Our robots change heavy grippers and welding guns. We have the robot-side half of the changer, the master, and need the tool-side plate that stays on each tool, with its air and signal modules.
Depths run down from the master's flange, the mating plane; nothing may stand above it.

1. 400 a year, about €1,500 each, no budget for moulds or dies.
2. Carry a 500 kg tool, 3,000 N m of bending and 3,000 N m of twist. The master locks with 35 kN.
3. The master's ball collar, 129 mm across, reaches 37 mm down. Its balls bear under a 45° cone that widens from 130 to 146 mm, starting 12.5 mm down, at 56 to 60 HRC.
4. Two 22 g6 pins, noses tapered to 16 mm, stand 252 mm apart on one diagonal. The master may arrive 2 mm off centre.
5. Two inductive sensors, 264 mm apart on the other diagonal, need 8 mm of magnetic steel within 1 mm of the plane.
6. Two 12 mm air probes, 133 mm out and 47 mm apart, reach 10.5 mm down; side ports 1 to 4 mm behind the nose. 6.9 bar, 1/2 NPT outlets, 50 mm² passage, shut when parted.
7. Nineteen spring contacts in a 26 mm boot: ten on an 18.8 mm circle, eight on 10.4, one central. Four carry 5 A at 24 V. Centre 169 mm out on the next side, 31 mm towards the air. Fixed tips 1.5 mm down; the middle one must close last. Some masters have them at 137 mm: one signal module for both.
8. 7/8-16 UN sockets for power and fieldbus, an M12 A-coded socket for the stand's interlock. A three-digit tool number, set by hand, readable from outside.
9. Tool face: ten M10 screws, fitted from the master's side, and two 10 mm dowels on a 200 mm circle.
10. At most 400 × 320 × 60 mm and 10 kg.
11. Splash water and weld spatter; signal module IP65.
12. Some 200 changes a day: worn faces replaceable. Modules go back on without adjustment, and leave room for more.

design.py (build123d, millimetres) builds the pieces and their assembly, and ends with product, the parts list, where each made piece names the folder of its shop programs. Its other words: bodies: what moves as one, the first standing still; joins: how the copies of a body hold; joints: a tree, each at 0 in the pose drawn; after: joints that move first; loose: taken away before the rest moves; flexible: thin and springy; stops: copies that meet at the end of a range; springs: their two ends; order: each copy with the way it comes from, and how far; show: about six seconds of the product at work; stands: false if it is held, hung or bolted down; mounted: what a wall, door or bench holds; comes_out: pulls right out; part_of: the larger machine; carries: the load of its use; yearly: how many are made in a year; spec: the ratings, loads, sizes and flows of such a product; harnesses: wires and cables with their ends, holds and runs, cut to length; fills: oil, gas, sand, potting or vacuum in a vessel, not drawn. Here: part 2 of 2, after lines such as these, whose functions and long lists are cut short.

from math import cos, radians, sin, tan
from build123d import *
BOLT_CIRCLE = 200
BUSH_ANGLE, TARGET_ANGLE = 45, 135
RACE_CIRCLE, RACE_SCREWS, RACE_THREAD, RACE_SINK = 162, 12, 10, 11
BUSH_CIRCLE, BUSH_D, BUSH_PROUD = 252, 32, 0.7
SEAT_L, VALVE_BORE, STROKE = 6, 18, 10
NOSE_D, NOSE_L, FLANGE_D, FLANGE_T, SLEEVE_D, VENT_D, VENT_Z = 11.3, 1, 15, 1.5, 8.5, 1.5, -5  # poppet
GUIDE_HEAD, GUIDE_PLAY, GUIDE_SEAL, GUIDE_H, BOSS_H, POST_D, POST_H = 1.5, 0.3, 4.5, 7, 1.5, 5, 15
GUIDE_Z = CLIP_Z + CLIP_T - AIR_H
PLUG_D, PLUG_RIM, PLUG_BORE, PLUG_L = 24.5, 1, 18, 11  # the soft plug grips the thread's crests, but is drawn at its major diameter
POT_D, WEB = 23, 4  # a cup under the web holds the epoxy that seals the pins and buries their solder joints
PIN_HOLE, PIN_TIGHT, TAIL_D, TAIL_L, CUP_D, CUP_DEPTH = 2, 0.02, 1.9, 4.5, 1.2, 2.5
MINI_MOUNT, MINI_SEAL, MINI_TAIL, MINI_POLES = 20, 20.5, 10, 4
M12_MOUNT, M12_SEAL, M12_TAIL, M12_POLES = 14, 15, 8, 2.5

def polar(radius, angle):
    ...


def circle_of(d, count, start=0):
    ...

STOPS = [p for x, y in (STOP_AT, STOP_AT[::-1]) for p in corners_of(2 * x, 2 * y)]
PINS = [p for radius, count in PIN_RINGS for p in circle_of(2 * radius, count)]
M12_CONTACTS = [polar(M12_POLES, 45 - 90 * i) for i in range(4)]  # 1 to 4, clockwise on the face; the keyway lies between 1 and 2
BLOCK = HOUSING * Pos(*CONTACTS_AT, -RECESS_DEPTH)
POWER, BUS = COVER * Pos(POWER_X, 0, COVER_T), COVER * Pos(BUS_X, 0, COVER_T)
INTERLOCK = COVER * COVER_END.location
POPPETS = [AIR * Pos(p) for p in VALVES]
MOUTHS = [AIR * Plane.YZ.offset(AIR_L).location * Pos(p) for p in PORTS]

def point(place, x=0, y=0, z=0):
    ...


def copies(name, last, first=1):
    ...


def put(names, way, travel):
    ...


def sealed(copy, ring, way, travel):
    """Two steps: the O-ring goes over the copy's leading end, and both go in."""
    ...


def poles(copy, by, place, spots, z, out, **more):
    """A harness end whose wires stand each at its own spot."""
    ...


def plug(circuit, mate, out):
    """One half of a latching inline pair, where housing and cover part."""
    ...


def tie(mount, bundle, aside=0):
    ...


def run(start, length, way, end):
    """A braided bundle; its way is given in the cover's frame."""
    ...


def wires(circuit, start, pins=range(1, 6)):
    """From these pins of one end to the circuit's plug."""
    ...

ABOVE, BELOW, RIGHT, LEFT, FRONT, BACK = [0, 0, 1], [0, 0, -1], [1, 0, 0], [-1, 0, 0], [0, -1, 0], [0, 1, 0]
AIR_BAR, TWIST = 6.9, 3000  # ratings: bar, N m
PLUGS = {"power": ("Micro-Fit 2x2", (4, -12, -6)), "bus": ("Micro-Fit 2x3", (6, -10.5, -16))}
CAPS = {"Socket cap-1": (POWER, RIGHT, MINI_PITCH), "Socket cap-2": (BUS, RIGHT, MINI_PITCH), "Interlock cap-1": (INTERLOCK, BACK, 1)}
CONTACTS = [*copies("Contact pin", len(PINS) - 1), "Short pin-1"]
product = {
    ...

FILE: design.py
    "bodies": {"plate": ["Body-1"],
               **{f"poppet {i}": [f"Poppet-{i}"] for i in (1, 2)},
               **{f"plug {i}": [f"Shipping plug-{i}"] for i in (1, 2)},
               **{cap.lower(): [cap] for cap in CAPS}},
    "joins": [
        *[[c, "Body-1", "press"] for c in ("Round bushing-1", "Relieved bushing-1", *copies("Sensor target", 2), *copies("Flange stop", len(STOPS)))],
        ["Snap ring-1", "Body-1", "snap"],
        ["Grommet-1", "Floor cover-1", "snap"],
        *[[f"Dowel-{2 * i + j}", m, "press"] for i, m in enumerate(("Air block-1", "Spacer-1", "Signal housing-1")) for j in (1, 2)],
        *[[c, "Air block-1", "snap"] for c in copies("Circlip", 2)],
        *[[c, "Contact block-1", "press"] for c in CONTACTS],
    ],
    "joints": [  # the master's probes open the valves
        *[{"name": f"valve {i}", "type": "slide", "on": "plate", "moves": f"poppet {i}", "at": point(p), "axis": BELOW, "range": [0, STROKE]}
          for i, p in enumerate(POPPETS, 1)],
        *[{"name": f"unplug {i}", "type": "slide", "on": "plate", "moves": f"plug {i}", "at": point(p), "axis": FRONT, "range": [0, 30], "loose": True}
          for i, p in enumerate(MOUTHS, 1)],
        *[{"name": f"uncap {i}", "type": "screw", "on": "plate", "moves": cap.lower(), "at": point(p), "axis": way, "pitch": pitch,
           "range": [0, 7 * 360], "comes_out": True} for i, (cap, (p, way, pitch)) in enumerate(CAPS.items(), 1)],
    ],
    "stops": [{"joint": f"valve {i}", "at": at, "between": [f"Poppet-{i}", other]}
              for i in (1, 2) for at, other in ((0, "Air block-1"), (STROKE, f"Valve guide-{i}"))],
    "springs": [{"copy": f"Valve spring-{i}", "from": ["plate", point(p, z=GUIDE_Z + GUIDE_H)], "to": [f"poppet {i}", point(p, z=-SEAT_L - FLANGE_T)]}
                for i, p in enumerate(POPPETS, 1)],
    "harnesses": [  # each is finished on the bench: its plugs pass the hole that its block or socket closes
        {"name": "Contacts", "after": "Set screw-1",  # each wire is soldered to a pin of its own, though the end names only one
         "ends": {"pins": poles("Short pin-1", "solder", BLOCK, PINS, -WEB - TAIL_L, BELOW, after="Short pin-1"),
                  **{c: plug(c, c.title(), BACK) for c in PLUGS}, "signals": {"board": "Identity board-1", "ref": "J1"}},
         "holds": {"tie": tie(1, 6.5)},
         "runs": [run("pins", 36, [(-25, -7, -26)], "tie"),
                  run("tie", 80, [(30, -12, -30), (38, -12, -18), (30, -12, -7)], "power"),
                  run("tie", 70, [(25, -5, -28), (35, -5, -21), (27, -8, -16)], "bus"),
                  run("tie", 85, [(15, 0, -30), (36, 8, -27), (22, 8, -18)], "signals")],
         "wires": [*wires("power", "pins", (8, 9, 10, 17)), *wires("bus", "pins", (1, 2, 11, 12, 18)),
                   *wires("signals", "pins", (19, 14, 15, 16, 6, 7, 3, 4, 5, 13))]},
        {"name": "Power", "after": "Board screw-4",
         "ends": {"socket": poles("Power socket-1", "lead", POWER, circle_of(2 * MINI_POLES, 4), -MINI_TAIL, LEFT), "power": plug("power", "Contacts", FRONT)},
         "holds": {"tie": tie(2, 4, -2)},
         "runs": [run("socket", 30, [(-42, -5, -3)], "tie"), run("tie", 25, [], "power")],
         "wires": wires("power", "socket")},
        {"name": "Bus", "after": "Board screw-4",
         "ends": {"socket": poles("Bus socket-1", "lead", BUS, circle_of(2 * MINI_POLES, 5), -MINI_TAIL, LEFT), "bus": plug("bus", "Contacts", FRONT)},
         "holds": {"tie": tie(2, 4, 2)},
         "runs": [run("socket", 65, [(-16, 0, -6), (-34, -2, -11), (-41, -11, -7)], "tie"), run("tie", 35, [], "bus")],
         "wires": wires("bus", "socket")},
        {"name": "Interlock", "after": "Board screw-4",
         "ends": {"socket": poles("Interlock socket-1", "lead", INTERLOCK, M12_CONTACTS, -M12_TAIL, FRONT),
                  "stand": {"board": "Identity board-1", "ref": "J2"}},
         "runs": [run("socket", 45, [(50, 0, -2), (48, 0, -15)], "stand")],
         "wires": wires("stand", "socket")},
    ],
    "fills": [{"in": "Contact block-1", "of": "epoxy potting", "litres": 0.003}],  # poured and cured before the block is fitted
    "stands": False,
    "mounted": ["Body-1"],  # bolted to the tool
    "carries": [{"on": ["Race-1"], "newtons": 35000, "way": ABOVE}],  # the master's locking force closes through the race and stops, and is taken as a pull on the race
    "spec": {
        "size": [349, 278.5, 51], "grams": 8480, "volts": 24, "watts": 0.4, "ip": 65,  # volts, watts and IP are the signal module's
        "mates": [["Body-1", f"PCD {BOLT_CIRCLE}"], ["Air block-1", "1/2 NPT"], ["Interlock socket-1", "M12 female"],
                  ["Power socket-1", "7/8-16"], ["Bus socket-1", "7/8-16"]],
        "loads": [{"in": "Air block-1", "bar": AIR_BAR},
                  *[{"on": c, "newtons": round(TWIST * 1000 / BUSH_CIRCLE), "way": [*polar(1, BUSH_ANGLE + turn), 0]}
                    for c, turn in (("Relieved bushing-1", 90), ("Round bushing-1", -90))]],
        "flows": [{"of": "air", "bar": AIR_BAR, "in": point(p, z=-0.1), "out": point(m, z=-PLUG_L - 2), "bore": 8,
                   "open": {f"valve {i}": STROKE}, "shut": {f"valve {i}": 0}} for i, (p, m) in enumerate(zip(POPPETS, MOUTHS), 1)],
    },
    "order": [
        {"put": ["Body-1"]},
        put(["Round bushing-1", "Relieved bushing-1", *copies("Sensor target", 2), *copies("Flange stop", len(STOPS))], ABOVE, 30),
        {"group": "floor", "steps": [{"put": ["Floor cover-1"]}, put("Grommet-1", ABOVE, 10)]},
        put("@floor", ABOVE, 60),
        put("Snap ring-1", ABOVE, 60),
        put("Race-1", ABOVE, 40),
        put(copies("Race screw", RACE_SCREWS), BELOW, 50),
        {"group": "air", "steps": [
            {"put": ["Air block-1"]},
            put(copies("Dowel", 2), ABOVE, 30),
            *[step for i in (1, 2) for step in (
                put(f"Poppet O-ring-{i}", ABOVE, 10),
                put(f"Poppet-{i}", BELOW, 50),
                put(f"Valve spring-{i}", BELOW, 50),
                *sealed(f"Valve guide-{i}", f"Guide O-ring-{i}", BELOW, 35),
                put(f"Circlip-{i}", BELOW, 10))]]},
        put("@air", ABOVE, 50),
        put(copies("Module screw", 2), ABOVE, 35),
        {"group": "spacer", "steps": [{"put": ["Spacer-1"]}, put(copies("Dowel", 4, 3), ABOVE, 30)]},
        put("@spacer", ABOVE, 50),
        put(copies("Module screw", 4, 3), ABOVE, 35),  # snug only, until the next two have drawn the spacer against the flat
        put(copies("Spacer screw", 2), RIGHT, 50),
        {"group": "signal", "steps": [
            {"put": ["Signal housing-1"]},
            put(copies("Dowel", 6, 5), ABOVE, 30),
            put("Tie mount-1", RIGHT, 40),
            put("Mount screw-1", RIGHT, 45),
            {"group": "contacts", "steps": [
                {"put": ["Contact block-1"]},
                put(CONTACTS, ABOVE, 20),
                put("Block O-ring-1", BELOW, 15)]},
            put("@contacts", ABOVE, 25),
            put("Set screw-1", RIGHT, 15),
            put("Cover O-ring-1", RIGHT, 10),
            {"group": "cover", "steps": [
                {"put": ["Signal cover-1"]},
                *sealed("Power socket-1", "Socket O-ring-1", RIGHT, 20),
                *sealed("Bus socket-1", "Socket O-ring-2", RIGHT, 20),
                *sealed("Interlock socket-1", "Interlock O-ring-1", BACK, 20),
                put(copies("Standoff", 4), LEFT, 20),
                put("Tie mount-2", LEFT, 20),
                put("Mount screw-2", LEFT, 20),
                put("Identity board-1", LEFT, 20),
                put(copies("Board screw", 4), LEFT, 20)]},
            put("@cover", RIGHT, 30),
            put(copies("Cover screw", 4), RIGHT, 40),
            put("Window O-ring-1", RIGHT, 20),
            put("Window-1", RIGHT, 20),
            put(copies("Window screw", 4), RIGHT, 20)]},
        put("@signal", ABOVE, 50),
        put(copies("Module screw", 6, 5), ABOVE, 35),
        put(copies("Socket cap", 2), RIGHT, 15),
        put("Interlock cap-1", BACK, 15),
        put(copies("Shipping plug", 2), FRONT, 20),
    ],
    "show": [
        {"move": {"unplug 1": 30, "unplug 2": 30}, "seconds": 1.2},
        {"move": {"valve 1": STROKE, "valve 2": STROKE}, "seconds": 1.5},
        {"light": True, "seconds": 1},  # the master powers the board
        {"move": {"valve 1": 0, "valve 2": 0}, "seconds": 1},
        {"move": {"unplug 1": 0, "unplug 2": 0}, "seconds": 1.2},
    ],
}
